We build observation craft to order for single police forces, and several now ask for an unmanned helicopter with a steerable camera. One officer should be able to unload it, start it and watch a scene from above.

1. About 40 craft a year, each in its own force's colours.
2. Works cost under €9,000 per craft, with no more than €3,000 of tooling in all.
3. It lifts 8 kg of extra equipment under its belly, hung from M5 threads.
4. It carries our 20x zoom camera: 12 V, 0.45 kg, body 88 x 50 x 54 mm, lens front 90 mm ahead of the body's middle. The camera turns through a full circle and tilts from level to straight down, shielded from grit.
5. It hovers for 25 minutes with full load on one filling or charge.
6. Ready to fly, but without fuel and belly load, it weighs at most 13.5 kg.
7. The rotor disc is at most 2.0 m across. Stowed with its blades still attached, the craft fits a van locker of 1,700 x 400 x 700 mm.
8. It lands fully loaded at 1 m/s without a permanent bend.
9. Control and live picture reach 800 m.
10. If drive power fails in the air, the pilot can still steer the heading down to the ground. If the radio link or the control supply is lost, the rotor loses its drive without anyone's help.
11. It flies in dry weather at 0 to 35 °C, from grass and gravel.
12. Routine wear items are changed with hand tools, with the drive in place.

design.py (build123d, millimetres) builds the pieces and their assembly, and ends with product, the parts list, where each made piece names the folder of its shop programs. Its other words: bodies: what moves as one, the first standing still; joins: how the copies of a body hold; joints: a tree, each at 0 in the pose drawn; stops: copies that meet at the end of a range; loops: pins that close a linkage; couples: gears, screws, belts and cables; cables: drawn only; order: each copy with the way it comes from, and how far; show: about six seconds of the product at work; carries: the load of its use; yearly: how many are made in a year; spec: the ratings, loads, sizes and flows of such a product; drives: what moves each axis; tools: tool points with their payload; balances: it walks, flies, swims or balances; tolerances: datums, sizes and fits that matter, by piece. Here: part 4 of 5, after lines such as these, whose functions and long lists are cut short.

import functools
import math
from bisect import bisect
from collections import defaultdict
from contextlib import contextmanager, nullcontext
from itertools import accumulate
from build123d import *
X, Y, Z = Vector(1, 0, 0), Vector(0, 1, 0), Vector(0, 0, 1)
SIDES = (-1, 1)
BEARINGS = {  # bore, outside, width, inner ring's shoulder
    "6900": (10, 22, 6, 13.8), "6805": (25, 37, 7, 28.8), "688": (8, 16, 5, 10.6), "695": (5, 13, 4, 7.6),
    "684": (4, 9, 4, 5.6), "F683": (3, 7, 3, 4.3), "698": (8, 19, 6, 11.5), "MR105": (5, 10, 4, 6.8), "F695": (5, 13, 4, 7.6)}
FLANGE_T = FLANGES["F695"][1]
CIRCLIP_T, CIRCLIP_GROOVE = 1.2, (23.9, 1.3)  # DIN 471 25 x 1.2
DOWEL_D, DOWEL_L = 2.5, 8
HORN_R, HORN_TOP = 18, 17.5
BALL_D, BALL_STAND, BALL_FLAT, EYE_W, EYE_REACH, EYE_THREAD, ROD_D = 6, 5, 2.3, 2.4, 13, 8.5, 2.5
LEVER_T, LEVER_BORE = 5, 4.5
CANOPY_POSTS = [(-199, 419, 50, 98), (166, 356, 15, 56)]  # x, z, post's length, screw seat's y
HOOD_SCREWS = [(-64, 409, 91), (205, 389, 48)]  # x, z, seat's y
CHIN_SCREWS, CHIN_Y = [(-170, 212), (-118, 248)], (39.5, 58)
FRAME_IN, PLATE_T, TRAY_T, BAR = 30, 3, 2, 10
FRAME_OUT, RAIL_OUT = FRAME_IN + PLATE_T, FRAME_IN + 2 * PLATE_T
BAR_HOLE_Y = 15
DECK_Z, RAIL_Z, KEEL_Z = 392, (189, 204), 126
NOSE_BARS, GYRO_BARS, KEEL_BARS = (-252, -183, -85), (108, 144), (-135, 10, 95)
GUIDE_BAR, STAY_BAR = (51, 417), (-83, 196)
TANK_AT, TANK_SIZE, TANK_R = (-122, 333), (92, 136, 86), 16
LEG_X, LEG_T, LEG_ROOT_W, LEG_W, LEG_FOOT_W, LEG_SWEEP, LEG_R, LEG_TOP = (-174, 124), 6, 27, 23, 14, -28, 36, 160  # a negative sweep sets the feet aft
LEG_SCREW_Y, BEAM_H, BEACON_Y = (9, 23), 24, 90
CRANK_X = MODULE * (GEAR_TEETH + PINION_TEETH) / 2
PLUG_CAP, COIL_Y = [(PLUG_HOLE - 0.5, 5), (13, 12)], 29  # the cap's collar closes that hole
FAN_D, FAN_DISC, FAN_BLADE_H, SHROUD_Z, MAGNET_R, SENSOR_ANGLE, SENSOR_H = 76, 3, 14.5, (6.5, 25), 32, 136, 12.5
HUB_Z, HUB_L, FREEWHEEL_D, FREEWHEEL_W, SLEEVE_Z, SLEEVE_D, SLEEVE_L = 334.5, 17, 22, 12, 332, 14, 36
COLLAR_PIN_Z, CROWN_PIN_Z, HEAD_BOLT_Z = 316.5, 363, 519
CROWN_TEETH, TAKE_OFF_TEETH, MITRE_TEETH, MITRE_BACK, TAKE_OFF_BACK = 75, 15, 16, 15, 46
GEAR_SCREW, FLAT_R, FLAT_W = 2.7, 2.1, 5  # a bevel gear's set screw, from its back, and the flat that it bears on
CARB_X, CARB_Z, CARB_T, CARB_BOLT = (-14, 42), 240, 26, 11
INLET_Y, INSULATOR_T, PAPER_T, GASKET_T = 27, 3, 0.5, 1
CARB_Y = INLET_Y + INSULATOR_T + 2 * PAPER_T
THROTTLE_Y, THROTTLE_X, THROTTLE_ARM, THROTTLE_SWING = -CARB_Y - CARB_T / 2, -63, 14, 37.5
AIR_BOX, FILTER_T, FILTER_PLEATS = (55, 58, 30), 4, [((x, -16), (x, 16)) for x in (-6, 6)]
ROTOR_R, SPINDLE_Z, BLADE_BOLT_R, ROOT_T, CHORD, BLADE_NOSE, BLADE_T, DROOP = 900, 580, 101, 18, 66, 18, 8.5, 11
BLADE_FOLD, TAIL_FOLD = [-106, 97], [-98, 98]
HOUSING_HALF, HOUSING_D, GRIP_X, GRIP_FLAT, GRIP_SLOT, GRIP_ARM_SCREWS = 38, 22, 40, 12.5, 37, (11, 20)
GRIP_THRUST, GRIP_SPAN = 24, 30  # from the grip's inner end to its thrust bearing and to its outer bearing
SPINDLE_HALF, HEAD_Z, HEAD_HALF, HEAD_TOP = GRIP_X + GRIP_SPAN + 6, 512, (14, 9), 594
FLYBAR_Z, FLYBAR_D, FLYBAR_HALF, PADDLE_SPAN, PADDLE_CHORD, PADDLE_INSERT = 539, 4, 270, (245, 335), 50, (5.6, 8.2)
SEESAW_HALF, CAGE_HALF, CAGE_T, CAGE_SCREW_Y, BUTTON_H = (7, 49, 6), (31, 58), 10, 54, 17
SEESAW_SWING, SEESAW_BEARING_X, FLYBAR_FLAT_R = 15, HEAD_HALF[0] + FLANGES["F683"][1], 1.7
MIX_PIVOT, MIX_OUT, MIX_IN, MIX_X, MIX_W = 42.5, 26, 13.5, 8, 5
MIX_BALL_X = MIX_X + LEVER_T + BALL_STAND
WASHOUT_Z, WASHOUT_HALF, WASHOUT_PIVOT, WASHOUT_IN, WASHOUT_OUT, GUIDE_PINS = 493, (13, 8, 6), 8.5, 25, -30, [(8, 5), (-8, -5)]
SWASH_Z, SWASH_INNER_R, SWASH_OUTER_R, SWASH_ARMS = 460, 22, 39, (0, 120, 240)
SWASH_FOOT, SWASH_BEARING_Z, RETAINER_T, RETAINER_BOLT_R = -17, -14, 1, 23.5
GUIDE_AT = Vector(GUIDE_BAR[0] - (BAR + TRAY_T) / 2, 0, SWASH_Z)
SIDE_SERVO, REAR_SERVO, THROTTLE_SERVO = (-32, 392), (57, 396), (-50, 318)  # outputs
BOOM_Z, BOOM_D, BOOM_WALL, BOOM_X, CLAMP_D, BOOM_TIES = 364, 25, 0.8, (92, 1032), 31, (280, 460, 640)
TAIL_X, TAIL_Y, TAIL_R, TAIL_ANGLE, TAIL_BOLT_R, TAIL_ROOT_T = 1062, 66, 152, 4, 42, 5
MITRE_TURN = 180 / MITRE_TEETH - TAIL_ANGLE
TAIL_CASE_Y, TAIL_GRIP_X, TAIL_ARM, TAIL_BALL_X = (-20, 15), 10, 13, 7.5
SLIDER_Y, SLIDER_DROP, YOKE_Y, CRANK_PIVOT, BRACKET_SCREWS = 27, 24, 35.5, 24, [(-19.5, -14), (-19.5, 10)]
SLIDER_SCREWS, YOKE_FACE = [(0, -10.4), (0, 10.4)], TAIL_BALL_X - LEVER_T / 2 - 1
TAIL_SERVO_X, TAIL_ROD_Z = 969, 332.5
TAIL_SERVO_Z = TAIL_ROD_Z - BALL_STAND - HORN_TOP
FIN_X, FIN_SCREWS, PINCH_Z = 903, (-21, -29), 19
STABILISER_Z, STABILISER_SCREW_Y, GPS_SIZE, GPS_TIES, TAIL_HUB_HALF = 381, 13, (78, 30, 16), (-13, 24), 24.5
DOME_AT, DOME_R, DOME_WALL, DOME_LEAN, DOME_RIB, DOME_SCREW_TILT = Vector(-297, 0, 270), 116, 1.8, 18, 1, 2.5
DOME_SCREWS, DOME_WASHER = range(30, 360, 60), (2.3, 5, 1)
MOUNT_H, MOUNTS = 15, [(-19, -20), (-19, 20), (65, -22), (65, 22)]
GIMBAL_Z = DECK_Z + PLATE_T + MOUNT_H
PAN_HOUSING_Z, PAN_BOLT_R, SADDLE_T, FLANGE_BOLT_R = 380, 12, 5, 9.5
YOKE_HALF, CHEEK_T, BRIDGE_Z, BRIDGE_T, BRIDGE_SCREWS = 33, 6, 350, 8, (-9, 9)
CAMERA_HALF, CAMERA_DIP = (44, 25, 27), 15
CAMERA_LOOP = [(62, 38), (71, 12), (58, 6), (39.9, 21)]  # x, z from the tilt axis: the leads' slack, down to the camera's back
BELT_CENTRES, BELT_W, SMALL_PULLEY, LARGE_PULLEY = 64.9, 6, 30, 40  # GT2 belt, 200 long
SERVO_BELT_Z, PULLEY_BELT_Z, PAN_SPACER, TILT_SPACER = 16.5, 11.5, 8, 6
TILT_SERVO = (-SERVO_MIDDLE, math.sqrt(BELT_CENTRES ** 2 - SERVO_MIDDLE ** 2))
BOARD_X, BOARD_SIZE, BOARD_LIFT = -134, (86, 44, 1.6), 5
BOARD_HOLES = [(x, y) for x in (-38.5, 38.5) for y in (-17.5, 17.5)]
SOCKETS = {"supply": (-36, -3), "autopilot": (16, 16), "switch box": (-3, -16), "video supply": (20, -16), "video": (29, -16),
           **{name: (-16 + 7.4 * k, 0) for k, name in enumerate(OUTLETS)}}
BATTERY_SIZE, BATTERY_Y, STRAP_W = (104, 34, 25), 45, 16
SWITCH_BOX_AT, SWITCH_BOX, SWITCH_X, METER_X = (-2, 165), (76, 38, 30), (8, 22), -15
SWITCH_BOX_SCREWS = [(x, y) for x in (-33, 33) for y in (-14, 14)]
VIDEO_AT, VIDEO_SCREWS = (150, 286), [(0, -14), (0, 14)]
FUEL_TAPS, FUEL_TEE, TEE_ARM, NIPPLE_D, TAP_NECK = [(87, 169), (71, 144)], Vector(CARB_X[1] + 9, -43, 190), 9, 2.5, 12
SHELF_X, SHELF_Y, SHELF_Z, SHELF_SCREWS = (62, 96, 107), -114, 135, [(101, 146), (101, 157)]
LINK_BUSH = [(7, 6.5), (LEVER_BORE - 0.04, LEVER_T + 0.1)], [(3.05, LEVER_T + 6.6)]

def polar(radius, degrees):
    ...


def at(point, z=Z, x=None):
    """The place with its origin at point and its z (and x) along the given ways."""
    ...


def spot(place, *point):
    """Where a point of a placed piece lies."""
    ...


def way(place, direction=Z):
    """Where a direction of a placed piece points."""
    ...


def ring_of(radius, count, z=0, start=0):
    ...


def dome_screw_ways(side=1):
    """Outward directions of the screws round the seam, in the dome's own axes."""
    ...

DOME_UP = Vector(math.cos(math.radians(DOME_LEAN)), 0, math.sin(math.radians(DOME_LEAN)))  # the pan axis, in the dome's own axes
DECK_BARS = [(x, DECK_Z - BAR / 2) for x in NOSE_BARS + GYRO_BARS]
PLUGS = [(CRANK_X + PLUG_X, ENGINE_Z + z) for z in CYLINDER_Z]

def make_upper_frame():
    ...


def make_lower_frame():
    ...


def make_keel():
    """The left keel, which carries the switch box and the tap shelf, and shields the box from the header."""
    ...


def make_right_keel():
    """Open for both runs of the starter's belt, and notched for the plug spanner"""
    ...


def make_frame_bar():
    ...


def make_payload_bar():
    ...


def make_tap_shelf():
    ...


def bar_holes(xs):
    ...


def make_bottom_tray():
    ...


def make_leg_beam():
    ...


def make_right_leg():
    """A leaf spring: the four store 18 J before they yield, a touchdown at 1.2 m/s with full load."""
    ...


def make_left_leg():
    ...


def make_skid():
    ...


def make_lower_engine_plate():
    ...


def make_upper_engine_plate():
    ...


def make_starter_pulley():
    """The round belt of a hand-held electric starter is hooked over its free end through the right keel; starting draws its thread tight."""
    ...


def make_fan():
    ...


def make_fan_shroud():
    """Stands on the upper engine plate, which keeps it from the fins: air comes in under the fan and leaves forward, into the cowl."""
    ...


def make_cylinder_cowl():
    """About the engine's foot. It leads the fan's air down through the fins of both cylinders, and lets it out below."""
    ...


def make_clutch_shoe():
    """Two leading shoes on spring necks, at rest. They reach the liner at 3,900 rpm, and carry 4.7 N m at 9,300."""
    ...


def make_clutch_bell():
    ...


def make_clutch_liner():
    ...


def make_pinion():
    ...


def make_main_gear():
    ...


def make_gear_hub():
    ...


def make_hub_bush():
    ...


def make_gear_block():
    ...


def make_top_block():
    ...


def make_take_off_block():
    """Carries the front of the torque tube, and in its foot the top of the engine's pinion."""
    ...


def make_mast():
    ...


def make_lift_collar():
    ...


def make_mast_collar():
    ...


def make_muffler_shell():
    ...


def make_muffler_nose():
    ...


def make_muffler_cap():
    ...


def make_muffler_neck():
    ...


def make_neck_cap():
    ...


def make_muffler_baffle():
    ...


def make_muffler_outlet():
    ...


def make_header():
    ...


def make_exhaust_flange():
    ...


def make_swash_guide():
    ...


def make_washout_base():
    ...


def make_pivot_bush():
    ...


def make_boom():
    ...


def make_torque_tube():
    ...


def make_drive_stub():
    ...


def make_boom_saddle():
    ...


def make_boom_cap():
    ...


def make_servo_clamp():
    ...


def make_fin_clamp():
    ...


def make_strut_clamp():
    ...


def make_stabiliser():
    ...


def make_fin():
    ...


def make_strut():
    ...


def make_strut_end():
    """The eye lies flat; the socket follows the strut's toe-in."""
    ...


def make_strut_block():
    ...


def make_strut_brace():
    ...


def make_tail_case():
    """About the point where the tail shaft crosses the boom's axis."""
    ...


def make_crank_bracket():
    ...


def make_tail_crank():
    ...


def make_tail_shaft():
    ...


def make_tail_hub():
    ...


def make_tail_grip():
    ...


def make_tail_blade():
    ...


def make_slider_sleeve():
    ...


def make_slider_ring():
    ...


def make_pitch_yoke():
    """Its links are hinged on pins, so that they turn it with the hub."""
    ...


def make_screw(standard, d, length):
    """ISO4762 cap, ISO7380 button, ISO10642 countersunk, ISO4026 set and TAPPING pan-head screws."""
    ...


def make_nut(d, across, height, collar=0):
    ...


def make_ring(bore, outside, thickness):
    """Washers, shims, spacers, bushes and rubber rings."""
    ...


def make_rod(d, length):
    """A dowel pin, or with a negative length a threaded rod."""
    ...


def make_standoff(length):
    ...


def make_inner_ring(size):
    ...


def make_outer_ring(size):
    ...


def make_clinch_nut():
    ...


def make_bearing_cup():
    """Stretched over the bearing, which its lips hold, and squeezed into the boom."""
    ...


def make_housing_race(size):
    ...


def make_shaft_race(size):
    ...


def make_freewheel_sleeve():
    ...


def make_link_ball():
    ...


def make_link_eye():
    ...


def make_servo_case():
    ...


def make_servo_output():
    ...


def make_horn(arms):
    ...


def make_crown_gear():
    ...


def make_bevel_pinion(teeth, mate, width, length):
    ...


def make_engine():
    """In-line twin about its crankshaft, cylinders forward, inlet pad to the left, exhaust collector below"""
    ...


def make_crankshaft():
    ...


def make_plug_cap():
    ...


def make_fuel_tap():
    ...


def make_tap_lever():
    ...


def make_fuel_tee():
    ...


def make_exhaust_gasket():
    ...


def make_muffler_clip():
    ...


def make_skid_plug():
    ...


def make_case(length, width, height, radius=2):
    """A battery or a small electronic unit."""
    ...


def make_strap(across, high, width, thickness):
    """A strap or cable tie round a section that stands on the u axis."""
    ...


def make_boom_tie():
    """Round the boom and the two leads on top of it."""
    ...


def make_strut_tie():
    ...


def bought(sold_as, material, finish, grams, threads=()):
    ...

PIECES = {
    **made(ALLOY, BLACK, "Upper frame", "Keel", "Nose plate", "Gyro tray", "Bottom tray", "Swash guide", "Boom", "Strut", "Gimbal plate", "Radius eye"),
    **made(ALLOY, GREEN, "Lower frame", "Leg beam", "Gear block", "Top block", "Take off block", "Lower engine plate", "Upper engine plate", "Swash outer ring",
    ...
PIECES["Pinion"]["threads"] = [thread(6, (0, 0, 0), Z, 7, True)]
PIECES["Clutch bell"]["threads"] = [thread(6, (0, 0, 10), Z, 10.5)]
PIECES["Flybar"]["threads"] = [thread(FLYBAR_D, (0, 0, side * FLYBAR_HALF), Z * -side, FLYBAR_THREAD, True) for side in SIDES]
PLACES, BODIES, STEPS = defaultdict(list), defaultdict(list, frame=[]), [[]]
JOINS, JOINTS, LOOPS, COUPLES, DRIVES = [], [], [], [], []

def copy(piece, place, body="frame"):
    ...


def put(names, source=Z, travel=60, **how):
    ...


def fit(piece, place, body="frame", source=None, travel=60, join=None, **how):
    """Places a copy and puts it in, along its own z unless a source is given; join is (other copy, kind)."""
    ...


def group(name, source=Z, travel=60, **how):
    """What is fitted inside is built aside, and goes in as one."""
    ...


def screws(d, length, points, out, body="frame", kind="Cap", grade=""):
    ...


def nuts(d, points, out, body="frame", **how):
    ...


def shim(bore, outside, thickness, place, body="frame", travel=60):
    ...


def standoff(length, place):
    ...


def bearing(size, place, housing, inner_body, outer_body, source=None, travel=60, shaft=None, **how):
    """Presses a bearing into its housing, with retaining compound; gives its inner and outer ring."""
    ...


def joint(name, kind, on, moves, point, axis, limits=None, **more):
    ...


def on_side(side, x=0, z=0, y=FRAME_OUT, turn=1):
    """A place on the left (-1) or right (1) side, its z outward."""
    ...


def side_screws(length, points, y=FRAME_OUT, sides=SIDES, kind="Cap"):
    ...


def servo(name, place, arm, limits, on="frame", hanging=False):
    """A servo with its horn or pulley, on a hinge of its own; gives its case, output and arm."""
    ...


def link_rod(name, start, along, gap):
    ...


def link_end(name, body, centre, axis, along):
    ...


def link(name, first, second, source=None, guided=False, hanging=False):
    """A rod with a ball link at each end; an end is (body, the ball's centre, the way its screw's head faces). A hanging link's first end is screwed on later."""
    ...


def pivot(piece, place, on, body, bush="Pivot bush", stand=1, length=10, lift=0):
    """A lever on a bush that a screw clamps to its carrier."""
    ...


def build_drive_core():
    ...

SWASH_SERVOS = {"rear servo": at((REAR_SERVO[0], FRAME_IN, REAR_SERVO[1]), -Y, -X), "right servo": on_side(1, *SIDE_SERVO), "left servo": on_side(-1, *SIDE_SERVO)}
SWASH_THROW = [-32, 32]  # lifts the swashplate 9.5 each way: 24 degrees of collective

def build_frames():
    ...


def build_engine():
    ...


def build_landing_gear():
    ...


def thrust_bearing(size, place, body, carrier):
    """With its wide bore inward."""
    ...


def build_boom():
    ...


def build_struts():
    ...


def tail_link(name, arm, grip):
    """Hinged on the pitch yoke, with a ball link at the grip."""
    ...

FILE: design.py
def build_tail():
    centre, (left, right) = Pos(TAIL_X, 0, BOOM_Z), TAIL_CASE_Y
    shaft = centre * at((0, 0, 0), Y, X) * Rot(0, 0, -TAIL_ANGLE)
    with group("tail case", X, 80):
        case = fit("Tail case", centre, join=("Boom-1", "clamp"))
        # The flanges lie inside the case: they set the mesh, and take the thrust of the gears and of the rotor. The open gears are greased before flight.
        for size, x in (("695", -4), ("F695", 0)):
            bearing(size, centre * at((x - MITRE_BACK, 0, 0), -X), case, "torque tube", "frame", shaft="Drive stub-2", path=[X * 12, Z * 40])
        for y, out in ((-MITRE_BACK, -Y), (right - 4 - FLANGE_T, Y)):
            bearing("F695", centre * at((0, y, 0), out), case, "tail rotor", "frame", shaft="Tail shaft-1", path=[out * -8, Z * 40])
        driver_at, driven_at = centre * at((0, 0, 0), -X, Z) * Rot(0, 0, MITRE_TURN), centre * at((0, 0, 0), -Y, Z) * Rot(0, 0, TAIL_ANGLE)
        driver = fit("Mitre gear", driver_at, "torque tube", Z)
        with group("driven mitre", path=[X * 2.7, Z * 40]):
            driven = fit("Mitre gear", driven_at, "tail rotor")
            shim(5, 7, 15.6, shaft * Pos(0, 0, right - 4 - FLANGE_T - 15.65), "tail rotor")
        fit("Tail shaft", shaft * Pos(0, 0, left) * Rot(0, 0, -90), "tail rotor")
    for place, body in ((driver_at, "torque tube"), (driven_at, "tail rotor")):
        screws(3, 3, [spot(place, FLAT_R + 3, 0, MITRE_BACK - GEAR_SCREW)], way(place, X), body, "Set")
    screws(3, 12, [spot(centre, -46, -6, PINCH_Z)], -Y)
    joint("tail rotor", "hinge", "frame", "tail rotor", centre.position, Y)
    COUPLES.append({"follows": "tail rotor", "drive": "torque tube", "ratio": 1, "between": [driven, driver]})

    ball = spot(centre, 0, SLIDER_Y, -SLIDER_DROP)
    with group("pitch slider", Y):
        sleeve = fit("Slider sleeve", shaft * Pos(0, 0, SLIDER_Y - 3.5), "slider")
        with group("slider ring", Y):
            ring = fit("Slider ring", centre * at((0, SLIDER_Y - 2.5, 0), Y, -Z), "slider ring")
            bearing("688", shaft * Pos(0, 0, SLIDER_Y - 2.5), ring, "slider", "slider ring", source=-Y, shaft=sleeve)
            screws(3, 6, [spot(PLACES["Slider ring"][0], *p) for p in SLIDER_SCREWS], -Y, "slider ring", "Button")
            fit("Slider ball", at(ball, -Z), "slider ring")
            screws(2, 12, [ball - Z * BALL_FLAT], -Z, "slider ring")
        fit("Pitch yoke", shaft * Pos(0, 0, YOKE_Y), "slider", join=(sleeve, "press"))
    joint("tail slider", "turn-slide", "tail rotor", "slider", spot(shaft, 0, 0, SLIDER_Y), Y)
    joint("slider ring", "turn-slide", "frame", "slider ring", spot(shaft, 0, 0, SLIDER_Y), Y)
    LOOPS.append({"between": ["slider", "slider ring"], "at": spot(shaft, 0, 0, SLIDER_Y), "axis": Y})

    disc = shaft * Pos(0, 0, TAIL_Y)
    hub = fit("Tail hub", disc * at((-TAIL_HUB_HALF, 0, 0), X, -Y), "tail rotor", Y)
    screws(3, 4, [spot(disc, 0, -FLAT_R - 4, 0)], way(disc, -Y), "tail rotor", "Set")
    for k in (1, 2):
        arm, body = disc * Rot(0, 0, 180 * (k - 1)), f"tail grip {k}"
        bore = arm * at((TAIL_GRIP_X, 0, 0), X)
        with group(body, way(bore)):
            grip = fit("Tail grip", arm, body)
            for z in (2, 6):
                bearing("MR105", bore * Pos(0, 0, z), grip, "tail rotor", body, shaft=hub)
        shim(8, 9.9, 0.5, bore * Pos(0, 0, 10), body)
        thrust_bearing("F5", bore * Pos(0, 0, 10.5), body, "tail rotor")
        shim(3, 8, 1, bore * Pos(0, 0, TAIL_HUB_HALF - TAIL_GRIP_X), "tail rotor")
        screws(3, 6, [spot(arm, TAIL_HUB_HALF + 1, 0, 0)], way(bore), "tail rotor")
        blade = fit("Tail blade", arm * Pos(TAIL_BOLT_R, 0, 0), f"tail blade {k}", way(bore))
        for side in SIDES:
            shim(3, 6, 5, arm * at((TAIL_BOLT_R, 0, side * TAIL_ROOT_T / 2), Z * side), body, 12)
        screws(3, 20, [spot(arm, TAIL_BOLT_R, 0, TAIL_ROOT_T / 2 + 5)], Y, body, grade="12.9")
        nuts(3, [spot(arm, TAIL_BOLT_R, 0, -TAIL_ROOT_T / 2 - 5)], -Y, body)
        joint(f"tail blade pitch {k}", "hinge", "tail rotor", body, bore.position, way(bore))
        joint(f"tail blade lag {k}", "hinge", body, f"tail blade {k}", spot(arm, TAIL_BOLT_R, 0, 0), Y, TAIL_FOLD, holds_by=[grip, blade])
        tail_link(f"tail link {k}", arm, body)

    under = -CLAMP_D / 2 - LEVER_T
    fit("Crank bracket", centre * Pos(0, 0, under), source=-Z)
    screws(3, 12, [spot(centre, *p, under) for p in BRACKET_SCREWS], -Z)
    fit("Pivot bush", centre * at((CRANK_PIVOT, 0, under), -Z))
    fit("Tail crank", centre * Pos(CRANK_PIVOT, 0, under - 1 - LEVER_T), "tail crank", -Z)
    screws(3, 10, [spot(centre, CRANK_PIVOT, 0, under - 1.1 - LEVER_T)], -Z, kind="Button")
    joint("tail crank", "hinge", "frame", "tail crank", spot(centre, CRANK_PIVOT, 0, under), Z)
    LOOPS.append({"type": "slot", "between": ["tail crank", "slider ring"], "at": ball, "axis": Y, "along": Z})
    servo("tail servo", at((TAIL_SERVO_X, 0, TAIL_SERVO_Z), Z, -X), "Double horn", [-15, 11], hanging=True)
    for side, name in zip(SIDES, ("left tail rod", "right tail rod")):
        link(name, ("tail servo", Vector(TAIL_SERVO_X, side * HORN_R, TAIL_ROD_Z), Z), ("tail crank", Vector(TAIL_X + CRANK_PIVOT, side * HORN_R, TAIL_ROD_Z), -Z), Y * side)
    fit("Fin", at((FIN_X, PLATE_T / 2, BOOM_Z), -Y, X), source=Y)
    screws(3, 8, [(FIN_X, PLATE_T / 2, BOOM_Z + z) for z in FIN_SCREWS], Y)


HALVES = {1: Rot(0, 0, 0), 2: Rot(0, 0, 180)}

def build_washout():
    base = fit("Washout base", Pos(0, 0, WASHOUT_Z), "washout")
    fit("Washout sleeve", Pos(0, 0, WASHOUT_Z - WASHOUT_HALF[2]), "washout", join=(base, "press"))
    joint("washout", "slide", "rotor", "washout", (0, 0, WASHOUT_Z), Z)
    for k, half in HALVES.items():
        arm, name, out = f"washout arm {k}", f"radius link {k}", way(half, X)
        hinge, ball = spot(half, WASHOUT_IN, 0, WASHOUT_Z), spot(half, SWASH_INNER_R, 0, SWASH_Z)
        down = (ball - hinge).normalized()
        place, stand = half * at((WASHOUT_PIVOT, -WASHOUT_HALF[1], WASHOUT_Z), -Y, X), LINK_BUSH[0][0][1]
        fit("Pivot bush", place, "washout")
        joint(arm, "hinge", "washout", arm, place.position, way(place))
        with group(arm, way(place)):
            fit("Washout arm", place * Pos(0, 0, 1), arm)
            pivot("Radius eye", at(hinge + way(place) * (stand + LEVER_T / 2), -way(place), down), arm, name, "Link bush", stand, 16, LEVER_T / 2)
            link_rod(name, hinge + down * (EYE_REACH + 2), down, (ball - hinge).length - 2 * EYE_REACH - 2)
            link_end(name, "swash inner", ball, out, -down)
        screws(3, 12, [spot(place, 0, 0, LEVER_T + 1.1)], way(place), "washout", "Button")
        LOOPS.append({"type": "ball", "between": [name, "swash inner"], "at": ball, "axis": out})


def build_swashplate():
    centre = Pos(0, 0, SWASH_Z)
    for name in ("right servo", "left servo"):
        servo(name, SWASH_SERVOS[name], "Servo horn", SWASH_THROW)
    fit("Swash guide", at((GUIDE_BAR[0] - BAR / 2, 0, GUIDE_BAR[1]), -X, Z), source=Z)
    screws(3, 8, [(GUIDE_BAR[0] - BAR / 2 - TRAY_T, side * BAR_HOLE_Y, GUIDE_BAR[1]) for side in SIDES], -X)
    with group("swashplate", Z, 100):
        build_washout()
        with group("inner ring", -Z):
            inner = fit("Swash inner ring", centre * Pos(0, 0, SWASH_FOOT), "swash inner")
            put([race := copy("Swash race", centre, "swash inner"), copy("Swash ball", centre, "swash ball")])
            JOINS.append([race, inner, "press"])
        for side in SIDES:
            screws(2, 12, [(side * (SWASH_INNER_R + BALL_FLAT), 0, SWASH_Z)], X * side, "swash inner")
        with group("outer ring", -Z):
            outer = fit("Swash outer ring", centre, "swash outer")
            bearing("6805", centre * Pos(0, 0, SWASH_BEARING_Z), outer, "swash inner", "swash outer", -Z, shaft=inner)
            fit("Swash retainer", centre * Pos(0, 0, SWASH_BEARING_Z - RETAINER_T), "swash outer", -Z)
            screws(3, 8, ring_of(RETAINER_BOLT_R, len(SWASH_ARMS), SWASH_Z + SWASH_BEARING_Z - RETAINER_T), -Z, "swash outer", "Button")
        fit("Circlip", centre * Pos(0, 0, SWASH_BEARING_Z - CIRCLIP_GROOVE[1]), "swash inner", -Z, join=(inner, "snap"))
    joint("collective", "slide", "frame", "swash ball", centre.position, Z)
    joint("cyclic", "ball", "swash ball", "swash inner", centre.position, Z)
    joint("swash bearing", "hinge", "swash inner", "swash outer", centre.position, Z)
    for (name, place), angle in zip(SWASH_SERVOS.items(), SWASH_ARMS):
        out = Vector(polar(1, angle))
        link(name + " link", (name, spot(place, HORN_R, 0, HORN_TOP + BALL_STAND), way(place)),
             ("swash outer", centre.position + out * SWASH_OUTER_R, out), way(place), guided=angle == 0)
    joint("guide roller", "turn-slide", "swash outer", "guide roller", GUIDE_AT, X)
    LOOPS.append({"type": "slot", "between": ["frame", "guide roller"], "at": GUIDE_AT, "axis": X, "along": Z})


def build_head():
    flybar_at, (bar_x, bar_y, _) = Pos(0, 0, FLYBAR_Z), SEESAW_HALF
    with group("rotor head", Z, 80):
        head = fit("Head block", Pos(0, 0, HEAD_Z), "rotor")
        fit("Seesaw", flybar_at, "seesaw", Y, 80)
        joint("seesaw", "hinge", "rotor", "seesaw", flybar_at.position, X, [-SEESAW_SWING, SEESAW_SWING], holds_by="load")
        for k, half in HALVES.items():
            bearing("684", half * flybar_at * at((0, bar_y - 4, 0), Y), "Seesaw-1", "flybar", "seesaw", shaft="Flybar-1")
            shim(3, 4.3, SEESAW_BEARING_X - BEARINGS["F683"][2] - bar_x, half * flybar_at * at((bar_x, 0, 0), X), "seesaw")
            bearing("F683", half * flybar_at * at((SEESAW_BEARING_X, 0, 0), -X), head, "seesaw", "rotor", way(half, X))
            screws(3, 12, [spot(half, SEESAW_BEARING_X, 0, FLYBAR_Z)], way(half, X), "seesaw")
            pivot("Mixing arm", half * at((bar_x, -MIX_PIVOT, FLYBAR_Z), X, Y), "seesaw", f"mixing arm {k}")
        fit("Spindle housing", at((-HOUSING_HALF, 0, SPINDLE_Z), X, Y), "rotor", travel=80)
        fit("Head button", Pos(0, 0, HEAD_TOP), "rotor")
        screws(3, 25, [(0, 0, HEAD_TOP + BUTTON_H)], Z, "rotor", "Countersunk")
        dampers = [fit("Damper", half * at((HOUSING_HALF - 8, 0, SPINDLE_Z), X), "rotor", join=("Spindle housing-1", "press")) for half in HALVES.values()]
        spindle = fit("Spindle", at((-SPINDLE_HALF, 0, SPINDLE_Z), X), "rotor", travel=130)
        JOINS.extend([spindle, damper, "press"] for damper in dampers)
        for k, half in HALVES.items():
            body, bore = f"grip {k}", half * at((GRIP_X, 0, SPINDLE_Z), X, Y)
            shim(8, 10.5, GRIP_X - HOUSING_HALF, bore * Pos(0, 0, HOUSING_HALF - GRIP_X), "rotor")
            with group(body, way(bore)):
                grip = fit("Main grip", bore, body)
                bearing("698", bore, grip, "rotor", body, -way(bore), shaft=spindle)
                fit("Pitch arm", half * Pos(GRIP_X, 0, SPINDLE_Z), body, way(half, -Y))
                screws(3, 10, [spot(bore, -GRIP_FLAT - 4, 0, z) for z in GRIP_ARM_SCREWS], way(half, -Y), body)
            thrust_bearing("F8", bore * Pos(0, 0, GRIP_THRUST), body, "rotor")
            shim(8, 10.5, 1, bore * Pos(0, 0, GRIP_SPAN - 1), "rotor")
            bearing("698", bore * Pos(0, 0, GRIP_SPAN), grip, "rotor", body, shaft=spindle)
            shim(5, 11, 2, bore * Pos(0, 0, SPINDLE_HALF - GRIP_X), "rotor")
            screws(5, 12, [spot(half, SPINDLE_HALF + 2, 0, SPINDLE_Z)], way(bore), "rotor", grade="12.9")
            joint(f"blade pitch {k}", "hinge", "rotor", body, bore.position, way(bore))
            link(f"pitch link {k}", (f"mixing arm {k}", spot(half, MIX_BALL_X, -MIX_OUT, FLYBAR_Z), way(bore)),
                 (body, spot(half, MIX_BALL_X, -MIX_OUT, SPINDLE_Z), -way(bore)), way(half, Vector(0, -0.8, 0.6)))
            link(f"swash link {k}", ("swash inner", spot(half, 0, -SWASH_INNER_R, SWASH_Z), way(half, -Y)),
                 (f"mixing arm {k}", spot(half, MIX_BALL_X, -MIX_IN, FLYBAR_Z), way(bore)), way(bore), hanging=True)
        for point in GUIDE_PINS:
            fit("Dowel 2.5x36", at((*point, HEAD_Z + 8), -Z), "rotor", join=(head, "press"))
        fit("Flybar cage", flybar_at, "flybar", -Z, 80)
        for half in HALVES.values():
            PIECES["Flybar shim"] = bought("shim ring 4 x 5.6 x 0.5", "stainless steel", "stainless steel", 0.05)
            fit("Flybar shim", half * flybar_at * at((0, bar_y, 0), Y), "flybar", -Z)
        fit("Flybar", flybar_at * at((0, 0, 0), -Y, Z), "flybar", travel=350)
        screws(3, 3, [(0, side * CAGE_SCREW_Y, FLYBAR_Z + FLYBAR_FLAT_R + 3) for side in SIDES], Z, "flybar", "Set")
        for k, half in HALVES.items():
            place = half * at((0, -PADDLE_SPAN[0], FLYBAR_Z), -Y, -X)
            fit("Jam nut", place * Rot(180, 0, 0), "flybar", way(place))
            with group(f"paddle {k}", way(place)):
                paddle = fit("Paddle", place, "flybar")
                fit("Paddle insert", place, "flybar", -way(place), join=(paddle, "press"))
    joint("flybar", "hinge", "seesaw", "flybar", flybar_at.position, Y)
    screws(4, 25, [(0, -HEAD_HALF[1], HEAD_BOLT_Z)], -Y, "rotor", grade="12.9")
    nuts(4, [(0, HEAD_HALF[1], HEAD_BOLT_Z)], Y, "rotor")
    for k, half in HALVES.items():
        out = way(half, X)
        screws(2, 12, [spot(half, 0, -SWASH_INNER_R - BALL_FLAT, SWASH_Z)], way(half, -Y), "swash inner")
        link(f"flybar link {k}", (f"washout arm {k}", spot(half, WASHOUT_OUT - BALL_STAND, -WASHOUT_HALF[1] - 1 - LEVER_T / 2, WASHOUT_Z), -out),
             ("flybar", spot(half, -CAGE_HALF[0] - BALL_STAND, 0, FLYBAR_Z), -out))


def build_fuel_system():
    for side in SIDES:
        fit("Tank edging", on_side(side, *TANK_AT, FRAME_IN), join=(f"Upper frame-{1 if side > 0 else 2}", "press"))
    line = at((0, THROTTLE_Y, CARB_Z), X, -Y)
    for piece, y in (("Inlet gasket", INLET_Y), ("Insulator", INLET_Y + PAPER_T), ("Inlet gasket", CARB_Y - PAPER_T)):
        put([copy(piece, on_side(-1, x, CARB_Z, y)) for x in CARB_X], -Y)
    with group("carburettors", -Y):
        for x in CARB_X[::-1]:
            place = on_side(-1, x, CARB_Z, CARB_Y)
            put([copy("Carburettor", place), copy("Throttle spindle", place * Pos(0, 0, CARB_T / 2), "throttle")], -X)
            fit("Throttle coupler", line * Pos(0, 0, x - 36), "throttle", -X)
        fit("Dowel 4x20", line * Pos(0, 0, THROTTLE_X), "throttle", -X)
        fit("Throttle lever", line * Pos(0, 0, THROTTLE_X), "throttle", -X)
        screws(3, 4, [spot(line, 6, 0, x - 36 + z) for x in CARB_X for z in (3.5, 12.5)], -Y, "throttle", "Set")
        screws(3, 4, [spot(line, -6, 0, THROTTLE_X + LEVER_T / 2)], Y, "throttle", "Set")
    for x in CARB_X:
        fit("Inlet gasket", on_side(-1, x, CARB_Z, CARB_Y + CARB_T))
        place = on_side(-1, x, CARB_Z, CARB_Y + CARB_T + PAPER_T)
        box = fit("Air box", place)
        screws(4, 40, [spot(place, 0, side * CARB_BOLT, 3) for side in SIDES], -Y)
        fit("Air filter", place * Pos(0, 0, AIR_BOX[2] - FILTER_T), join=(box, "press"))
    place = on_side(-1, *THROTTLE_SERVO, turn=-1)
    servo("throttle servo", place, "Servo horn", [-28, 28])
    joint("throttle", "hinge", "frame", "throttle", line.position, X)
    link("throttle link", ("throttle servo", spot(place, HORN_R, 0, HORN_TOP + BALL_STAND), -Y), ("throttle", spot(line, THROTTLE_ARM, 0, THROTTLE_X - BALL_STAND), -X))
    fit("Fuel tee", at(FUEL_TEE, Z, Y), source=-Y)
    tank = fit("Fuel tank", on_side(-1, *TANK_AT, 0), source=Y, travel=130)
    JOINS.extend([tank, f"Tank edging-{k}", "press"] for k in (1, 2))


def belt_drive(name, on, shaft_at, spacer, servo_at, teeth, servo_teeth, limits):
    """A pulley on the shaft of a camera axis, its servo and the belt between them."""
    shim(8, 10.5, spacer, shaft_at, name)
    pulley = fit(f"Shaft pulley {teeth}", shaft_at * Pos(0, 0, spacer), name)
    screws(3, 4, [spot(shaft_at, 8, 0, spacer + 3.5)], way(shaft_at, X), name, "Set")
    *motor, wheel = servo(name + " servo", servo_at, f"Servo pulley {servo_teeth}", None, on)
    small, large = [spot(shaft_at, 0, 0, spacer + PULLEY_BELT_Z), spot(servo_at, 0, 0, SERVO_BELT_Z)][::1 if teeth < servo_teeth else -1]
    belt = fit("Belt", at(small, way(shaft_at), large - small), on, in_place="wound")
    joint("camera " + name, "hinge", on, name, DOME_AT, way(shaft_at), limits)
    gearing = teeth / servo_teeth
    COUPLES.append({"follows": name + " servo", "drive": "camera " + name, "ratio": gearing, "between": [wheel, pulley], "belt": belt})
    DRIVES.append({"joint": "camera " + name, "by": motor, "rated": round(0.95 * gearing, 2), "peak": round(3 * gearing, 2), "speed": 60})


def screw_dome(dome, side):
    for out in dome_screw_ways(side):
        place = dome * at(out * DOME_R, out)
        fit("Dome washer", place, travel=10)
        screws(2.2, 9.5, [spot(place, 0, 0, DOME_WASHER[2])], way(place), kind="Tapping")


def build_camera_ball():
    def on_axis(z):
        return Pos(DOME_AT.X, 0, z)

    camera, dome = Pos(DOME_AT) * Rot(0, -CAMERA_DIP, 0), at(DOME_AT, DOME_UP, Vector(-DOME_UP.Z, 0, DOME_UP.X))
    with group("nose deck", Z):
        fit("Nose plate", Pos(0, 0, DECK_Z))
        put([copy("Rubber mount", on_axis(DECK_Z + PLATE_T) * Pos(*p)) for p in MOUNTS])
        screws(4, 8, [spot(on_axis(DECK_Z), *p) for p in MOUNTS], -Z, kind="Button")
    screws(3, 10, [(*p, DECK_Z + PLATE_T) for p in bar_holes(NOSE_BARS)], Z)
    with group("pan bearing", Z):
        housing = fit("Pan housing", on_axis(PAN_HOUSING_Z))
        for z, source in ((PAN_HOUSING_Z, -Z), (GIMBAL_Z - 5, Z)):
            bearing("688", on_axis(z), housing, "pan", "frame", source, shaft="Pan shaft-1")
        fit("Gimbal plate", on_axis(GIMBAL_Z))
        screws(3, 10, [spot(on_axis(GIMBAL_Z + PLATE_T), *p) for p in ring_of(PAN_BOLT_R, 4, start=45)], Z)
    screws(4, 8, [spot(on_axis(GIMBAL_Z + PLATE_T), *p) for p in MOUNTS], Z, kind="Button")
    with group("rear dome", path=[-Z * 8, -X * 200]):
        fit("Dome ring", dome)
        fit("Rear dome", dome)
        screw_dome(dome, 1)
    screws(3, 12, [spot(on_axis(PAN_HOUSING_Z - SADDLE_T), *p) for p in ring_of(PAN_BOLT_R, 4, start=45)], -Z)
    with group("gimbal", path=[-Z * 70, -X * 200]):
        bridge = fit("Yoke bridge", on_axis(BRIDGE_Z), "pan")
        fit("Cable bush", on_axis(BRIDGE_Z), "pan", join=(bridge, "press"))
        fit("Pan shaft", on_axis(BRIDGE_Z + BRIDGE_T), "pan")
        screws(3, 10, [spot(on_axis(BRIDGE_Z + BRIDGE_T + 4), *p) for p in ring_of(FLANGE_BOLT_R, 2)], Z, "pan")
        with group("camera in its cheeks", -Z):
            put([copy(piece, camera, "tilt") for piece in ("Camera", "Camera lens")])
            for side, piece in zip(SIDES, ("Idle trunnion", "Driven trunnion")):
                place = camera * on_side(side, y=CAMERA_HALF[1])
                trunnion = fit(piece, place, "tilt")
                screws(3, 8, [spot(place, *p) for p in ring_of(FLANGE_BOLT_R, 2, 3)], Y * side, "tilt")
                with group(piece + "'s cheek", Y * side):
                    place = Pos(DOME_AT) * at((0, side * (YOKE_HALF + CHEEK_T), 0), Y * -side, X * side)
                    bearing("688", place * Pos(0, 0, CHEEK_T - 5), fit("Yoke cheek", place, "pan"), "tilt", "pan", shaft=trunnion)
        for side in SIDES:
            screws(3, 12, [spot(on_axis(BRIDGE_Z + BRIDGE_T / 2), x, side * (YOKE_HALF + CHEEK_T)) for x in BRIDGE_SCREWS], Y * side, "pan")
        outside = Pos(DOME_AT) * on_side(1, y=YOKE_HALF + CHEEK_T)
        belt_drive("tilt", "pan", outside * Pos(0, 0, 5 - CHEEK_T), TILT_SPACER, outside * Pos(TILT_SERVO[0], -TILT_SERVO[1]), LARGE_PULLEY, SMALL_PULLEY, [-145, 35])
    belt_drive("pan", "frame", on_axis(GIMBAL_Z) * Rot(0, 0, 180), PAN_SPACER, on_axis(GIMBAL_Z + PLATE_T) * at((BELT_CENTRES, 0, 0), Z, -X), SMALL_PULLEY, LARGE_PULLEY, [-180, 180])


AUTOPILOT_X, RECEIVER_AT, CUT_OUT_AT = sum(GYRO_BARS) / 2, (-55, 354), (122, 258)


def build_electrics():
    deck = DECK_Z + PLATE_T
    for x, y in BOARD_HOLES:
        shim(3, 6, BOARD_LIFT, Pos(BOARD_X + x, y, deck))
    fit("Distribution board", Pos(BOARD_X, 0, deck + BOARD_LIFT))
    screws(3, 10, [(BOARD_X + x, y, deck + BOARD_LIFT + BOARD_SIZE[2]) for x, y in BOARD_HOLES], Z)
    for side, piece in zip(SIDES, ("Control battery", "Video battery")):
        battery = fit(piece, Pos(BOARD_X, side * BATTERY_Y, deck))
        strap = fit("Battery strap", at((BOARD_X, side * BATTERY_Y, DECK_Z), X, Y), join=(battery, "tie"), in_place="tied")
        JOINS.append([strap, "Nose plate-1", "tie"])
    put([copy("Frame bar", Pos(x, 0, z)) for x, z in DECK_BARS[len(NOSE_BARS):]])
    side_screws(10, DECK_BARS[len(NOSE_BARS):])
    tray = fit("Gyro tray", Pos(0, 0, DECK_Z))
    screws(3, 8, [(*p, DECK_Z + TRAY_T) for p in bar_holes(GYRO_BARS)], Z)
    fit("Autopilot", Pos(AUTOPILOT_X, 0, DECK_Z + TRAY_T), join=(tray, "glue"))
    fit("Receiver", on_side(1, *RECEIVER_AT), join=("Upper frame-1", "glue"))
    fit("Ignition cut-out", on_side(1, *CUT_OUT_AT), join=("Upper frame-1", "glue"))
    place = on_side(-1, *VIDEO_AT, FRAME_IN)
    with group("video link", X):
        fit("Video transmitter", place)
        fit("Aerial", place * Pos(13, -7, -10), source=X)
    side_screws(8, [(VIDEO_AT[0] + x, VIDEO_AT[1] + z) for x, z in VIDEO_SCREWS], sides=[-1])
    place, depth = on_side(-1, *SWITCH_BOX_AT), SWITCH_BOX[2]
    with group("switch box", -Y):
        box = fit("Switch box", place)
        fit("Voltmeter", place * Pos(METER_X, 0, depth - 9), join=(box, "glue"))
        for x in SWITCH_X:
            fit("Toggle switch", place * Pos(x, 0, depth - 2), source=Y)
            fit("Switch nut", place * Pos(x, 0, depth))
    screws(3, 35, [spot(place, *p, depth) for p in SWITCH_BOX_SCREWS], -Y)


def build_canopy():
    for side, hand in zip(SIDES, ("Left", "Right")):
        fit(f"{hand} chin", Pos(), source=Y * side)
        side_screws(25, CHIN_SCREWS, FRAME_OUT + 21, [side])
        fit("Beacon", Pos(LEG_X[0], side * BEACON_Y, LEG_TOP), join=(f"{hand} leg-1", "glue"))
        for x, z, length, _ in CANOPY_POSTS:
            standoff(length, on_side(side, x, z))
        with group(f"{hand} flank", Y * side, 150):
            front = fit(f"{hand} front shell", Pos())
            rear = fit(f"{hand} rear shell", Pos(), source=X, join=(front, "glue"))
            for (x, z, face), shell in zip(HOOD_SCREWS, (front, rear)):
                fit("Hood insert", on_side(side, x, z, face - 8), join=(shell, "press"))
    fit("Front hood", Pos(), path=[Z * 45, -X * 400])
    fit("Rear hood", Pos(), path=[Z * 45, X * 400])
    for (x, z, _, face), length in zip(CANOPY_POSTS, (20, 16)):
        side_screws(length, [(x, z)], face, kind="Button")
    for side in SIDES:
        screws(3, 12, [(x, side * face, z) for x, z, face in HOOD_SCREWS], Y * side, kind="Button")


def build_helicopter():
    PIECES.update({f"Dowel {size}": {"bought": f"ISO2338 {size}"} for size in ("3x18", "2.5x8", "2.5x36", "4x20")})
    for stage in (build_drive_core, build_frames, build_engine, build_boom, build_landing_gear, build_struts, build_tail, build_swashplate,
                  build_head, build_fuel_system, build_camera_ball, build_electrics):
        stage()
    dome = PLACES["Dome ring"][0]
    fit("Front dome", dome * Rot(180, 0, 0), travel=130)
    screw_dome(dome, -1)
    build_canopy()
    for k, half in HALVES.items():
        root, body = half * Pos(BLADE_BOLT_R, 0, SPINDLE_Z), f"blade {k}"
        blade = fit("Main blade", root, body, way(half, X))
        screws(5, 35, [spot(root, 0, 0, GRIP_FLAT)], Z, f"grip {k}", grade="12.9")
        nuts(5, [spot(root, 0, 0, -GRIP_FLAT)], -Z, f"grip {k}")
        joint(f"blade lag {k}", "hinge", f"grip {k}", body, root.position, Z, BLADE_FOLD, holds_by=[f"Main grip-{k}", blade])


def copies(piece, shape):
    return [place * shape for place in PLACES[piece]]


build_helicopter()


# ---------------------------------------------------------------- cables and fuel lines


def cable(d, finish, *points):
    """A cable through points (x, y, z) on the frame, or (x, y, z, body)."""
    spots = [Vector(*tuple(p)[:3]) for p in points]
    runs = [(b - a) / (b - a).length ** 2 for a, b in zip(spots, spots[1:])]
    ways = [(a + b).normalized() for a, b in zip(runs[:1] + runs, runs + runs[-1:])]
    return {"d": d, "finish": finish, "through": [[(*p, "frame")[3], s, w] for p, s, w in zip(points, spots, ways)]}


def from_board(name, toward=1, y=0):
    """The first points of a lead that rises from a socket of the distribution board."""
    x, z = BOARD_X + SOCKETS[name][0], DECK_Z + PLATE_T + BOARD_LIFT + BOARD_SIZE[2]
    return [(x, SOCKETS[name][1], z), (x, SOCKETS[name][1], z + 12), (x + 11 * toward, y, z + 22)]


def down_well(y, x=-69):
    """Down between the tank and the servos."""
    return [(x - 3, y, 410), (x, y, 385), (x, y, 300), (x, y, 215)]


def to_switch():
    """Out over the rail, and into the front end of the switch box."""
    (x, z), y = SWITCH_BOX_AT, -FRAME_OUT - 10
    front = x - SWITCH_BOX[0] / 2
    return [(-69, -20, 232), (-68, -38, 212), (-62, y, 186), (front - 6, y, z), (front + 6, y, z), (x + SWITCH_X[0] - 5.7, y - 9, z)]


def to_plug(start, x, z):
    """From the ignition coil at the height start, outside the exhaust collector, into the side of the plug cap at x, z."""
    y, cap = COIL_Y + 8, x + PLUG_CAP[1][0] / 2
    return [(CRANK_X, COIL_Y, start), (CRANK_X - 10, y - 1, start), (CRANK_X - 26, y + 3, start + (z - start) / 4), (cap + 18, y, z - (z - start) / 10), (cap, y, z)]


def from_tank(dx):
    """From a nipple of the tank aft over the fan shroud, and down between the rear posts, far from the exhaust."""
    return [(TANK_AT[0] + dx, 80, 348), (TANK_AT[0] + dx + 10, 86, 336 + dx / 2), (-84, 76, 316 + dx), (-45, 50, 313 + dx), (10, 43, 313 + dx), (76, 44, 322 + dx),
            (104 + dx, 31, 327 + dx), (114 + dx, 14, 306), (110 + dx, 8, 240)]


def aft_inside(y, z):
    """Under the side servos and over the crown gear."""
    return [(-72, y * 0.5, 408), (-68, y * 0.7, z + 8), (-52, y, z - 4), (-40, y, z - 4), (20, y, z - 1), (50, y, z)]


def along_boom(angle, *xs):
    y, z = polar(BOOM_D / 2 + 1.3, angle)
    return [(x, y, BOOM_Z + z) for x in xs]


def into_dome(y, dx=0):
    """Over the pan pulley and down its hollow shaft, where the leads take the twist."""
    x = DOME_AT.X + dx
    return [(-200, 20 * y, 424), (-240, 21 * y, 428), (x + 26, 13 * y, 435), (x + 11, 3 * y, 436.8), (x + 3, y, 436.6), (x, y, 432.5), (x, y, 428), (x, y, BRIDGE_Z + 3, "pan"), (x, y, BRIDGE_Z - 2, "pan")]


def to_camera(y):
    """A loop that hangs behind the camera, long enough for both ends of the tilt."""
    return [(DOME_AT.X + x, y, DOME_AT.Z + z, "tilt") for x, z in CAMERA_LOOP]


LEAD, POWER, FUEL = "black plastic", "#7a1818 plastic", "#d8c040 plastic"
# Rails: 7.4 V, 29 A at most, from the control battery (80 A, with its own protection) by an XT60 plug and the board's transistor:
#          five flight servos, 4 A each at stall, with no fuse in their way;
#          two camera servos behind a 10 A fuse; the beacons and the voltmeter behind 0.5 A each.
#        5 V, 0.4 A from the board's regulator: autopilot, and through it receiver, satellite unit, speed sensor and ignition cut-out.
#        11.1 V, 1 A from the video battery, by the board's 3 A fuse and the power switch's second pole: video transmitter, and through it the camera.
# The power switch's first pole closes to turn the transistor off, so that a broken lead leaves the controls live.
# Each servo has its driver inside and takes its pulse from the autopilot through the board, by a flat lead 1.3 thick with three cores of 0.34 mm2.
# The autopilot zooms the camera by a serial lead of its own.
# The magneto's twin coil fires each plug by a screened high-tension lead; the spark returns through the engine.
# The kill switch grounds the magneto. So does the ignition cut-out, on the pilot's command or when its pulse or supply is lost.
# For starting, the autopilot is set to work the cut-out above 3,000 rpm until the throttle is freed by radio.
CABLES = [
    cable(4, POWER, *from_board("supply", -1, -14), (-189, -36, 426), (-192, -44, 414), (-186, -BATTERY_Y, 408)),  # control battery
    cable(2.5, POWER, *from_board("video supply", y=-6), (-84, 18, 428), (-74, 38, 422), (-82, BATTERY_Y, 412)),  # video battery
    cable(3.5, POWER, *from_board("switch box", y=-18), (-95, -18, 426), *down_well(-18)[:3], *to_switch()),  # six cores
    cable(1.6, POWER, (-32, -43, 165), (-22, -46, 165), (SWITCH_BOX_AT[0] + METER_X, -54, 165)),  # two of them go on to the voltmeter
    cable(2.5, POWER, *from_board("video", y=-12), *aft_inside(-17, 378), (70, -17, 376), (80, -18, 352), (100, -20, 320), (124, -20, 288), (137, -20, 276)),
    cable(2, LEAD, (20, -49, 165), (17, -30, 165), (18, 10, 172), (19, 24, 195), (22, 25, 212), (CRANK_X - 16, 25, 219)),  # kill switch to ignition coil
    cable(2, LEAD, (CUT_OUT_AT[0] - 8, 37, 250), (98, 37, 240), (84, 27, 224), (CRANK_X + 16, 25, 219)),  # ignition cut-out to ignition coil
    *(cable(5, LEAD, *to_plug(start, *plug)) for start, plug in zip((215, 223), PLUGS)),  # ignition coil to the plug caps
    cable(1.3, LEAD, (134, 25, 402), (134, 38, 394), (130, 36, 350), (126, 36, 300), (CUT_OUT_AT[0], 37, CUT_OUT_AT[1] + 15)),  # autopilot to ignition cut-out
    cable(1.3, LEAD, (112, 4, 404), (94, 5, 399), (82, 12, 382), *aft_inside(17, 378)[::-1], (-82, 11, 424), (-120, 13, 427),
          *into_dome(0.9, 1.4), (DOME_AT.X + 26, -11, 338, "pan"), *to_camera(-6)),  # autopilot to camera
    *(cable(1.3, LEAD, *from_board(name, y=4 * side), (-66, 10 * side, 418), (-55, 14 * side, 402)) for side, name in zip(SIDES, ("left servo", "right servo"))),
    cable(1.3, LEAD, *from_board("rear servo", y=6), *aft_inside(24, 378), (62, 25, 386)),
    cable(1.3, LEAD, *from_board("throttle servo", y=-3), *down_well(-4)[:2], (-69, -8, 335), (-60.1, -14, 318)),
    cable(1.3, LEAD, *from_board("tail servo", y=-6), *aft_inside(-26.5, 377), (135, -26.5, 374), (158, -26.5, 374), *along_boom(100, 230, 250, 270, 650, 670), (695, -8, 376.5), (715, -15, 366),
          (735, -9, 348), (762, -12, 339), *along_boom(205, 795, 815, 865, 885), (903, -17.5, 360), (935, -15, 345), (946, -16, 305), (961, -16, 292), (965, -10, 290)),
    cable(3, LEAD, *from_board("autopilot", y=10), *aft_inside(-21, 379), (84, -18, 384), (97, -6, 400), (112, -4, 402)),
    cable(2, LEAD, (140, 4, 402), (156, 4, 399), (200, 2, 378.5), *along_boom(80, 220, 240, 650, 670), (690, 2, 378.5), (720, 0, 392)),  # satellite unit
    cable(1.3, LEAD, (-42, 39, 366), (20, 39, 372), (95, 39, 376), (120, 38, 396), (126, 25, 402)),  # receiver
    cable(1.3, LEAD, (26.6, 25, 314), (5, 22, 313), (-34, 21, 316), (-56, 20, 334), (-56, 24, 362), *aft_inside(27, 377)[3:], (84, 24, 380), (96, 12, 398), (112, 9, 403)),  # speed sensor
    cable(1.3, LEAD, *from_board("pan servo", -1, 6), (-178, 6, 412), (-188, 3, 403), (DOME_AT.X + BELT_CENTRES + 30.3, 0, 402)),
    cable(1.3, LEAD, *from_board("tilt servo", -1, 8), *into_dome(1), (DOME_AT.X, 12.3, 334, "pan")),
    cable(1.6, LEAD, (137, -16, 298), (118, -15, 312), (98, -14, 328), (82, -14, 354), (71, -16, 379), *aft_inside(-17, 381)[::-1], (-82, -14, 428), (-120, -24, 431),
          *into_dome(-1), (DOME_AT.X + 25, -14, 338, "pan"), *to_camera(-10)),  # transmitter to camera
    *(cable(1.3, LEAD, *from_board("beacons", y=2 * side), *down_well(2 * side, -72), (-80, 4 * side, 176), (-112, 28 * side, 162), (-140, 66 * side, 160), (LEG_X[0] + 11, BEACON_Y * side, 163))
      for side in SIDES),
    *(cable(4, FUEL, *from_tank(dx), (94 + dx, -8, z + 36 - dx), (79 + dx, -36, z + 16 - dx), (x, -76, z + 1), (x, SHELF_Y + 16, z))
      for dx, (x, z) in zip((8, 0), FUEL_TAPS)),  # tank to the feed tap and the filling tap
    cable(4, FUEL, (TANK_AT[0] - 8, 80, 348), (-136, 86, 356), (-144, 80, 384), (-162, 76, 382), (-176, 68, 336), (-174, 50, 284)),  # vent, looped above the fuel
    cable(4, FUEL, (FUEL_TAPS[0][0], SHELF_Y - TAP_NECK / 2, FUEL_TAPS[0][1] + 11), (87, -117, 189), (87, -102, 196), (84, -62, 191), (72, -45, 190),
          FUEL_TEE + X * TEE_ARM),  # feed tap to the tee
    cable(4, FUEL, FUEL_TEE + Z * TEE_ARM, (CARB_X[1] + 9, -40, 209), (CARB_X[1] + 9, -37, 218)),
    cable(4, FUEL, FUEL_TEE - X * TEE_ARM, (14, -44, 191), (CARB_X[0] + 10, -42, 206), (CARB_X[0] + 9, -37, 218)),
]


def flight(turns, left, right, rear, tail, throttle, pan, tilt):
    names = ("main rotor", "left servo", "right servo", "rear servo", "tail servo", "throttle servo", "camera pan", "camera tilt", "seesaw")
    return {"move": dict(zip(names, (360 * turns, left, -right, -rear, tail, throttle, pan, tilt, 0))), "seconds": 1, "steady": True}


if __name__ == "__main__":
    assembly = Compound(children=[
        *copies("Gear block", make_gear_block()),  # Gear block
        *copies("Dowel 2.5x8", make_rod(DOWEL_D, DOWEL_L)),  # Dowel 2.5x8
        *copies("Speed sensor", make_case(8, 8, SENSOR_H, 1)),  # Speed sensor
        *copies("Bearing 6900 inner", make_inner_ring("6900")),  # Bearing 6900 inner
        *copies("Bearing 6900 outer", make_outer_ring("6900")),  # Bearing 6900 outer
        *copies("Clutch bell", make_clutch_bell()),  # Clutch bell
        *copies("Clutch liner", make_clutch_liner()),  # Clutch liner
        *copies("Pinion", make_pinion()),  # Pinion
        *copies("Gear hub", make_gear_hub()),  # Gear hub
        *copies("Hub bush", make_hub_bush()),  # Hub bush
        *copies("Freewheel", make_ring(SLEEVE_D + 0.1, FREEWHEEL_D, FREEWHEEL_W)),  # Freewheel
        *copies("Freewheel sleeve", make_freewheel_sleeve()),  # Freewheel sleeve
        *copies("Main gear", make_main_gear()),  # Main gear
        *copies("Cap screw M3x10", make_screw("ISO4762", 3, 10)),  # Cap screw M3x10
        *copies("Mast", make_mast()),  # Mast
        *copies("Lift collar", make_lift_collar()),  # Lift collar
        *copies("Dowel 3x18", make_rod(3, 18)),  # Dowel 3x18
        *copies("Crown gear", make_crown_gear()),  # Crown gear
        *copies("Dowel 4x18", make_rod(4, 18)),  # Dowel 4x18
        *copies("Top block", make_top_block()),  # Top block
        *copies("Mast collar", make_mast_collar()),  # Mast collar
        *copies("Set screw M3x4", make_screw("ISO4026", 3, 4)),  # Set screw M3x4
        *copies("Take off block", make_take_off_block()),  # Take off block
        *copies("Bearing 695 inner", make_inner_ring("695")),  # Bearing 695 inner
        *copies("Bearing 695 outer", make_outer_ring("695")),  # Bearing 695 outer
        *copies("Bearing 688 inner", make_inner_ring("688")),  # Bearing 688 inner
        *copies("Bearing 688 outer", make_outer_ring("688")),  # Bearing 688 outer
        *copies("Take off pinion", make_bevel_pinion(TAKE_OFF_TEETH, CROWN_TEETH, 6, TAKE_OFF_BACK)),  # Take off pinion
        *copies("Upper frame", make_upper_frame()),  # Upper frame
        *copies("Servo case", make_servo_case()),  # Servo case
        *copies("Servo output", make_servo_output()),  # Servo output
        *copies("Button screw M3x6", make_screw("ISO7380", 3, 6)),  # Button screw M3x6
        *copies("Servo horn", make_horn(1)),  # Servo horn
        *copies("Frame bar", make_frame_bar()),  # Frame bar
        *copies("Boom saddle", make_boom_saddle()),  # Boom saddle
        *copies("Engine", make_engine()),  # Engine
        *copies("Crankshaft", make_crankshaft()),  # Crankshaft
        *copies("Lower engine plate", make_lower_engine_plate()),  # Lower engine plate
        *copies("Cap screw M4x14", make_screw("ISO4762", 4, 14)),  # Cap screw M4x14
        *copies("Upper engine plate", make_upper_engine_plate()),  # Upper engine plate
        *copies("Cap screw M4x12", make_screw("ISO4762", 4, 12)),  # Cap screw M4x12
        *copies("Fan shroud", make_fan_shroud()),  # Fan shroud
        *copies("Countersunk screw M3x12", make_screw("ISO10642", 3, 12)),  # Countersunk screw M3x12
        *copies("Cylinder cowl", make_cylinder_cowl()),  # Cylinder cowl
        *copies("Plug cap", make_plug_cap()),  # Plug cap
        *copies("Fan", make_fan()),  # Fan
        *copies("Magnet", make_rod(4, FAN_DISC)),  # Magnet
        *copies("Clutch shoe", make_clutch_shoe()),  # Clutch shoe
        *copies("Button screw M4x12", make_screw("ISO7380", 4, 12)),  # Button screw M4x12
        *copies("Button screw M5x16", make_screw("ISO7380", 5, 16)),  # Button screw M5x16
        *copies("Boom", make_boom()),  # Boom
        *copies("Torque tube", make_torque_tube()),  # Torque tube
        *copies("Bearing cup", make_bearing_cup()),  # Bearing cup

        *copies("Drive stub", make_drive_stub()),  # Drive stub
        *copies("Boom cap", make_boom_cap()),  # Boom cap
        *copies("Cap screw M3x25", make_screw("ISO4762", 3, 25)),  # Cap screw M3x25
        *copies("Set screw M3x3", make_screw("ISO4026", 3, 3)),  # Set screw M3x3
        *copies("Strut clamp", make_strut_clamp()),  # Strut clamp
        *copies("Cap screw M3x12", make_screw("ISO4762", 3, 12)),  # Cap screw M3x12
        *copies("Fin clamp", make_fin_clamp()),  # Fin clamp
        *copies("Servo clamp", make_servo_clamp()),  # Servo clamp
        *copies("Cap screw M3x16", make_screw("ISO4762", 3, 16)),  # Cap screw M3x16
        *copies("Stabiliser", make_stabiliser()),  # Stabiliser
        *copies("Countersunk screw M3x8", make_screw("ISO10642", 3, 8)),  # Countersunk screw M3x8
        *copies("Satellite unit", make_case(*GPS_SIZE, 4)),  # Satellite unit
        *copies("Cable tie", make_strap(GPS_SIZE[1], GPS_SIZE[2] + PLATE_T, 4.8, 1.2)),  # Cable tie
        *copies("Boom tie", make_boom_tie()),  # Boom tie
        *copies("Starter pulley", make_starter_pulley()),  # Starter pulley
        *copies("Cap screw M4x10", make_screw("ISO4762", 4, 10)),  # Cap screw M4x10
        *copies("Keel", make_keel()),  # Keel
        *copies("Right keel", make_right_keel()),  # Right keel
        *copies("Lower frame", make_lower_frame()),  # Lower frame
        *copies("Cap screw M3x6", make_screw("ISO4762", 3, 6)),  # Cap screw M3x6
        *copies("Fuel tap", make_fuel_tap()),  # Fuel tap
        *copies("Tap lever", make_tap_lever()),  # Tap lever
        *copies("Lock nut M5", make_nut(5, 8, 4.7, 1.5)),  # Lock nut M5
        *copies("Fuel tee", make_fuel_tee()),  # Fuel tee
        *copies("Leg beam", make_leg_beam()),  # Leg beam
        *copies("Standoff 65", make_standoff(65)),  # Standoff 65
        *copies("Bottom tray", make_bottom_tray()),  # Bottom tray
        *copies("Clinch nut", make_clinch_nut()),  # Clinch nut
        *copies("Payload bar", make_payload_bar()),  # Payload bar
        *copies("Tap shelf", make_tap_shelf()),  # Tap shelf
        *copies("Cap screw M3x8", make_screw("ISO4762", 3, 8)),  # Cap screw M3x8
        *copies("Exhaust gasket", make_exhaust_gasket()),  # Exhaust gasket
        *copies("Muffler shell", make_muffler_shell()),  # Muffler shell
        *copies("Muffler baffle", make_muffler_baffle()),  # Muffler baffle
        *copies("Muffler nose", make_muffler_nose()),  # Muffler nose
        *copies("Muffler neck", make_muffler_neck()),  # Muffler neck
        *copies("Neck cap", make_neck_cap()),  # Neck cap
        *copies("Muffler outlet", make_muffler_outlet()),  # Muffler outlet
        *copies("Muffler cap", make_muffler_cap()),  # Muffler cap
        *copies("Header", make_header()),  # Header
        *copies("Exhaust flange", make_exhaust_flange()),  # Exhaust flange
        *copies("Muffler clip", make_muffler_clip()),  # Muffler clip
        *copies("Lock nut M3", make_nut(3, 5.5, 2.4, 1.6)),  # Lock nut M3
        *copies("Left leg", make_left_leg()),  # Left leg
        *copies("Skid", make_skid()),  # Skid
        *copies("Skid plug", make_skid_plug()),  # Skid plug
        *copies("Spacer 4x6x14", make_ring(4.1, 6, 14)),  # Spacer 4x6x14
        *copies("Button screw M4x25", make_screw("ISO7380", 4, 25)),  # Button screw M4x25
        *copies("Lock nut M4", make_nut(4, 7, 3.2, 1.8)),  # Lock nut M4
        *copies("Right leg", make_right_leg()),  # Right leg
        *copies("Strut block", make_strut_block()),  # Strut block
        *copies("Strut brace", make_strut_brace()),  # Strut brace
        *copies("Strut", make_strut()),  # Strut
        *copies("Strut end", make_strut_end()),  # Strut end
        *copies("Strut tie", make_strut_tie()),  # Strut tie
        *copies("Tail case", make_tail_case()),  # Tail case
        *copies("Bearing F695 inner", make_inner_ring("F695")),  # Bearing F695 inner
        *copies("Bearing F695 outer", make_outer_ring("F695")),  # Bearing F695 outer
        *copies("Spacer 5x7x15.6", make_ring(5.1, 7, 15.6)),  # Spacer 5x7x15.6
        *copies("Mitre gear", make_bevel_pinion(MITRE_TEETH, MITRE_TEETH, 4, MITRE_BACK)),  # Mitre gear
        *copies("Tail shaft", make_tail_shaft()),  # Tail shaft
        *copies("Slider sleeve", make_slider_sleeve()),  # Slider sleeve
        *copies("Slider ring", make_slider_ring()),  # Slider ring
        *copies("Slider ball", make_link_ball()),  # Slider ball
        *copies("Cap screw M2x12", make_screw("ISO4762", 2, 12)),  # Cap screw M2x12
        *copies("Pitch yoke", make_pitch_yoke()),  # Pitch yoke
        *copies("Tail hub", make_tail_hub()),  # Tail hub
        *copies("Tail grip", make_tail_grip()),  # Tail grip
        *copies("Bearing MR105 inner", make_inner_ring("MR105")),  # Bearing MR105 inner
        *copies("Bearing MR105 outer", make_outer_ring("MR105")),  # Bearing MR105 outer
        *copies("Spacer 8x9.9x0.5", make_ring(8.1, 9.9, 0.5)),  # Spacer 8x9.9x0.5
        *copies("Thrust F5 housing race", make_housing_race("F5")),  # Thrust F5 housing race
        *copies("Thrust F5 shaft race", make_shaft_race("F5")),  # Thrust F5 shaft race
        *copies("Spacer 3x8x1", make_ring(3.1, 8, 1)),  # Spacer 3x8x1
        *copies("Tail blade", make_tail_blade()),  # Tail blade
        *copies("Cap screw M3x20", make_screw("ISO4762", 3, 20)),  # Cap screw M3x20
        *copies("Link rod 14", make_rod(ROD_D, -14)),  # Link rod 14
        *copies("Link eye", make_link_eye()),  # Link eye
        *copies("Link ball", make_link_ball()),  # Link ball
        *copies("Crank bracket", make_crank_bracket()),  # Crank bracket
        *copies("Pivot bush", make_pivot_bush()),  # Pivot bush
        *copies("Tail crank", make_tail_crank()),  # Tail crank
        *copies("Button screw M3x10", make_screw("ISO7380", 3, 10)),  # Button screw M3x10
        *copies("Double horn", make_horn(2)),  # Double horn
        *copies("Button screw M3x8", make_screw("ISO7380", 3, 8)),  # Button screw M3x8
        *copies("Link rod 103", make_rod(ROD_D, -103)),  # Link rod 103
        *copies("Fin", make_fin()),  # Fin
        *copies("Swash guide", make_swash_guide()),  # Swash guide
        *copies("Washout base", make_washout_base()),  # Washout base
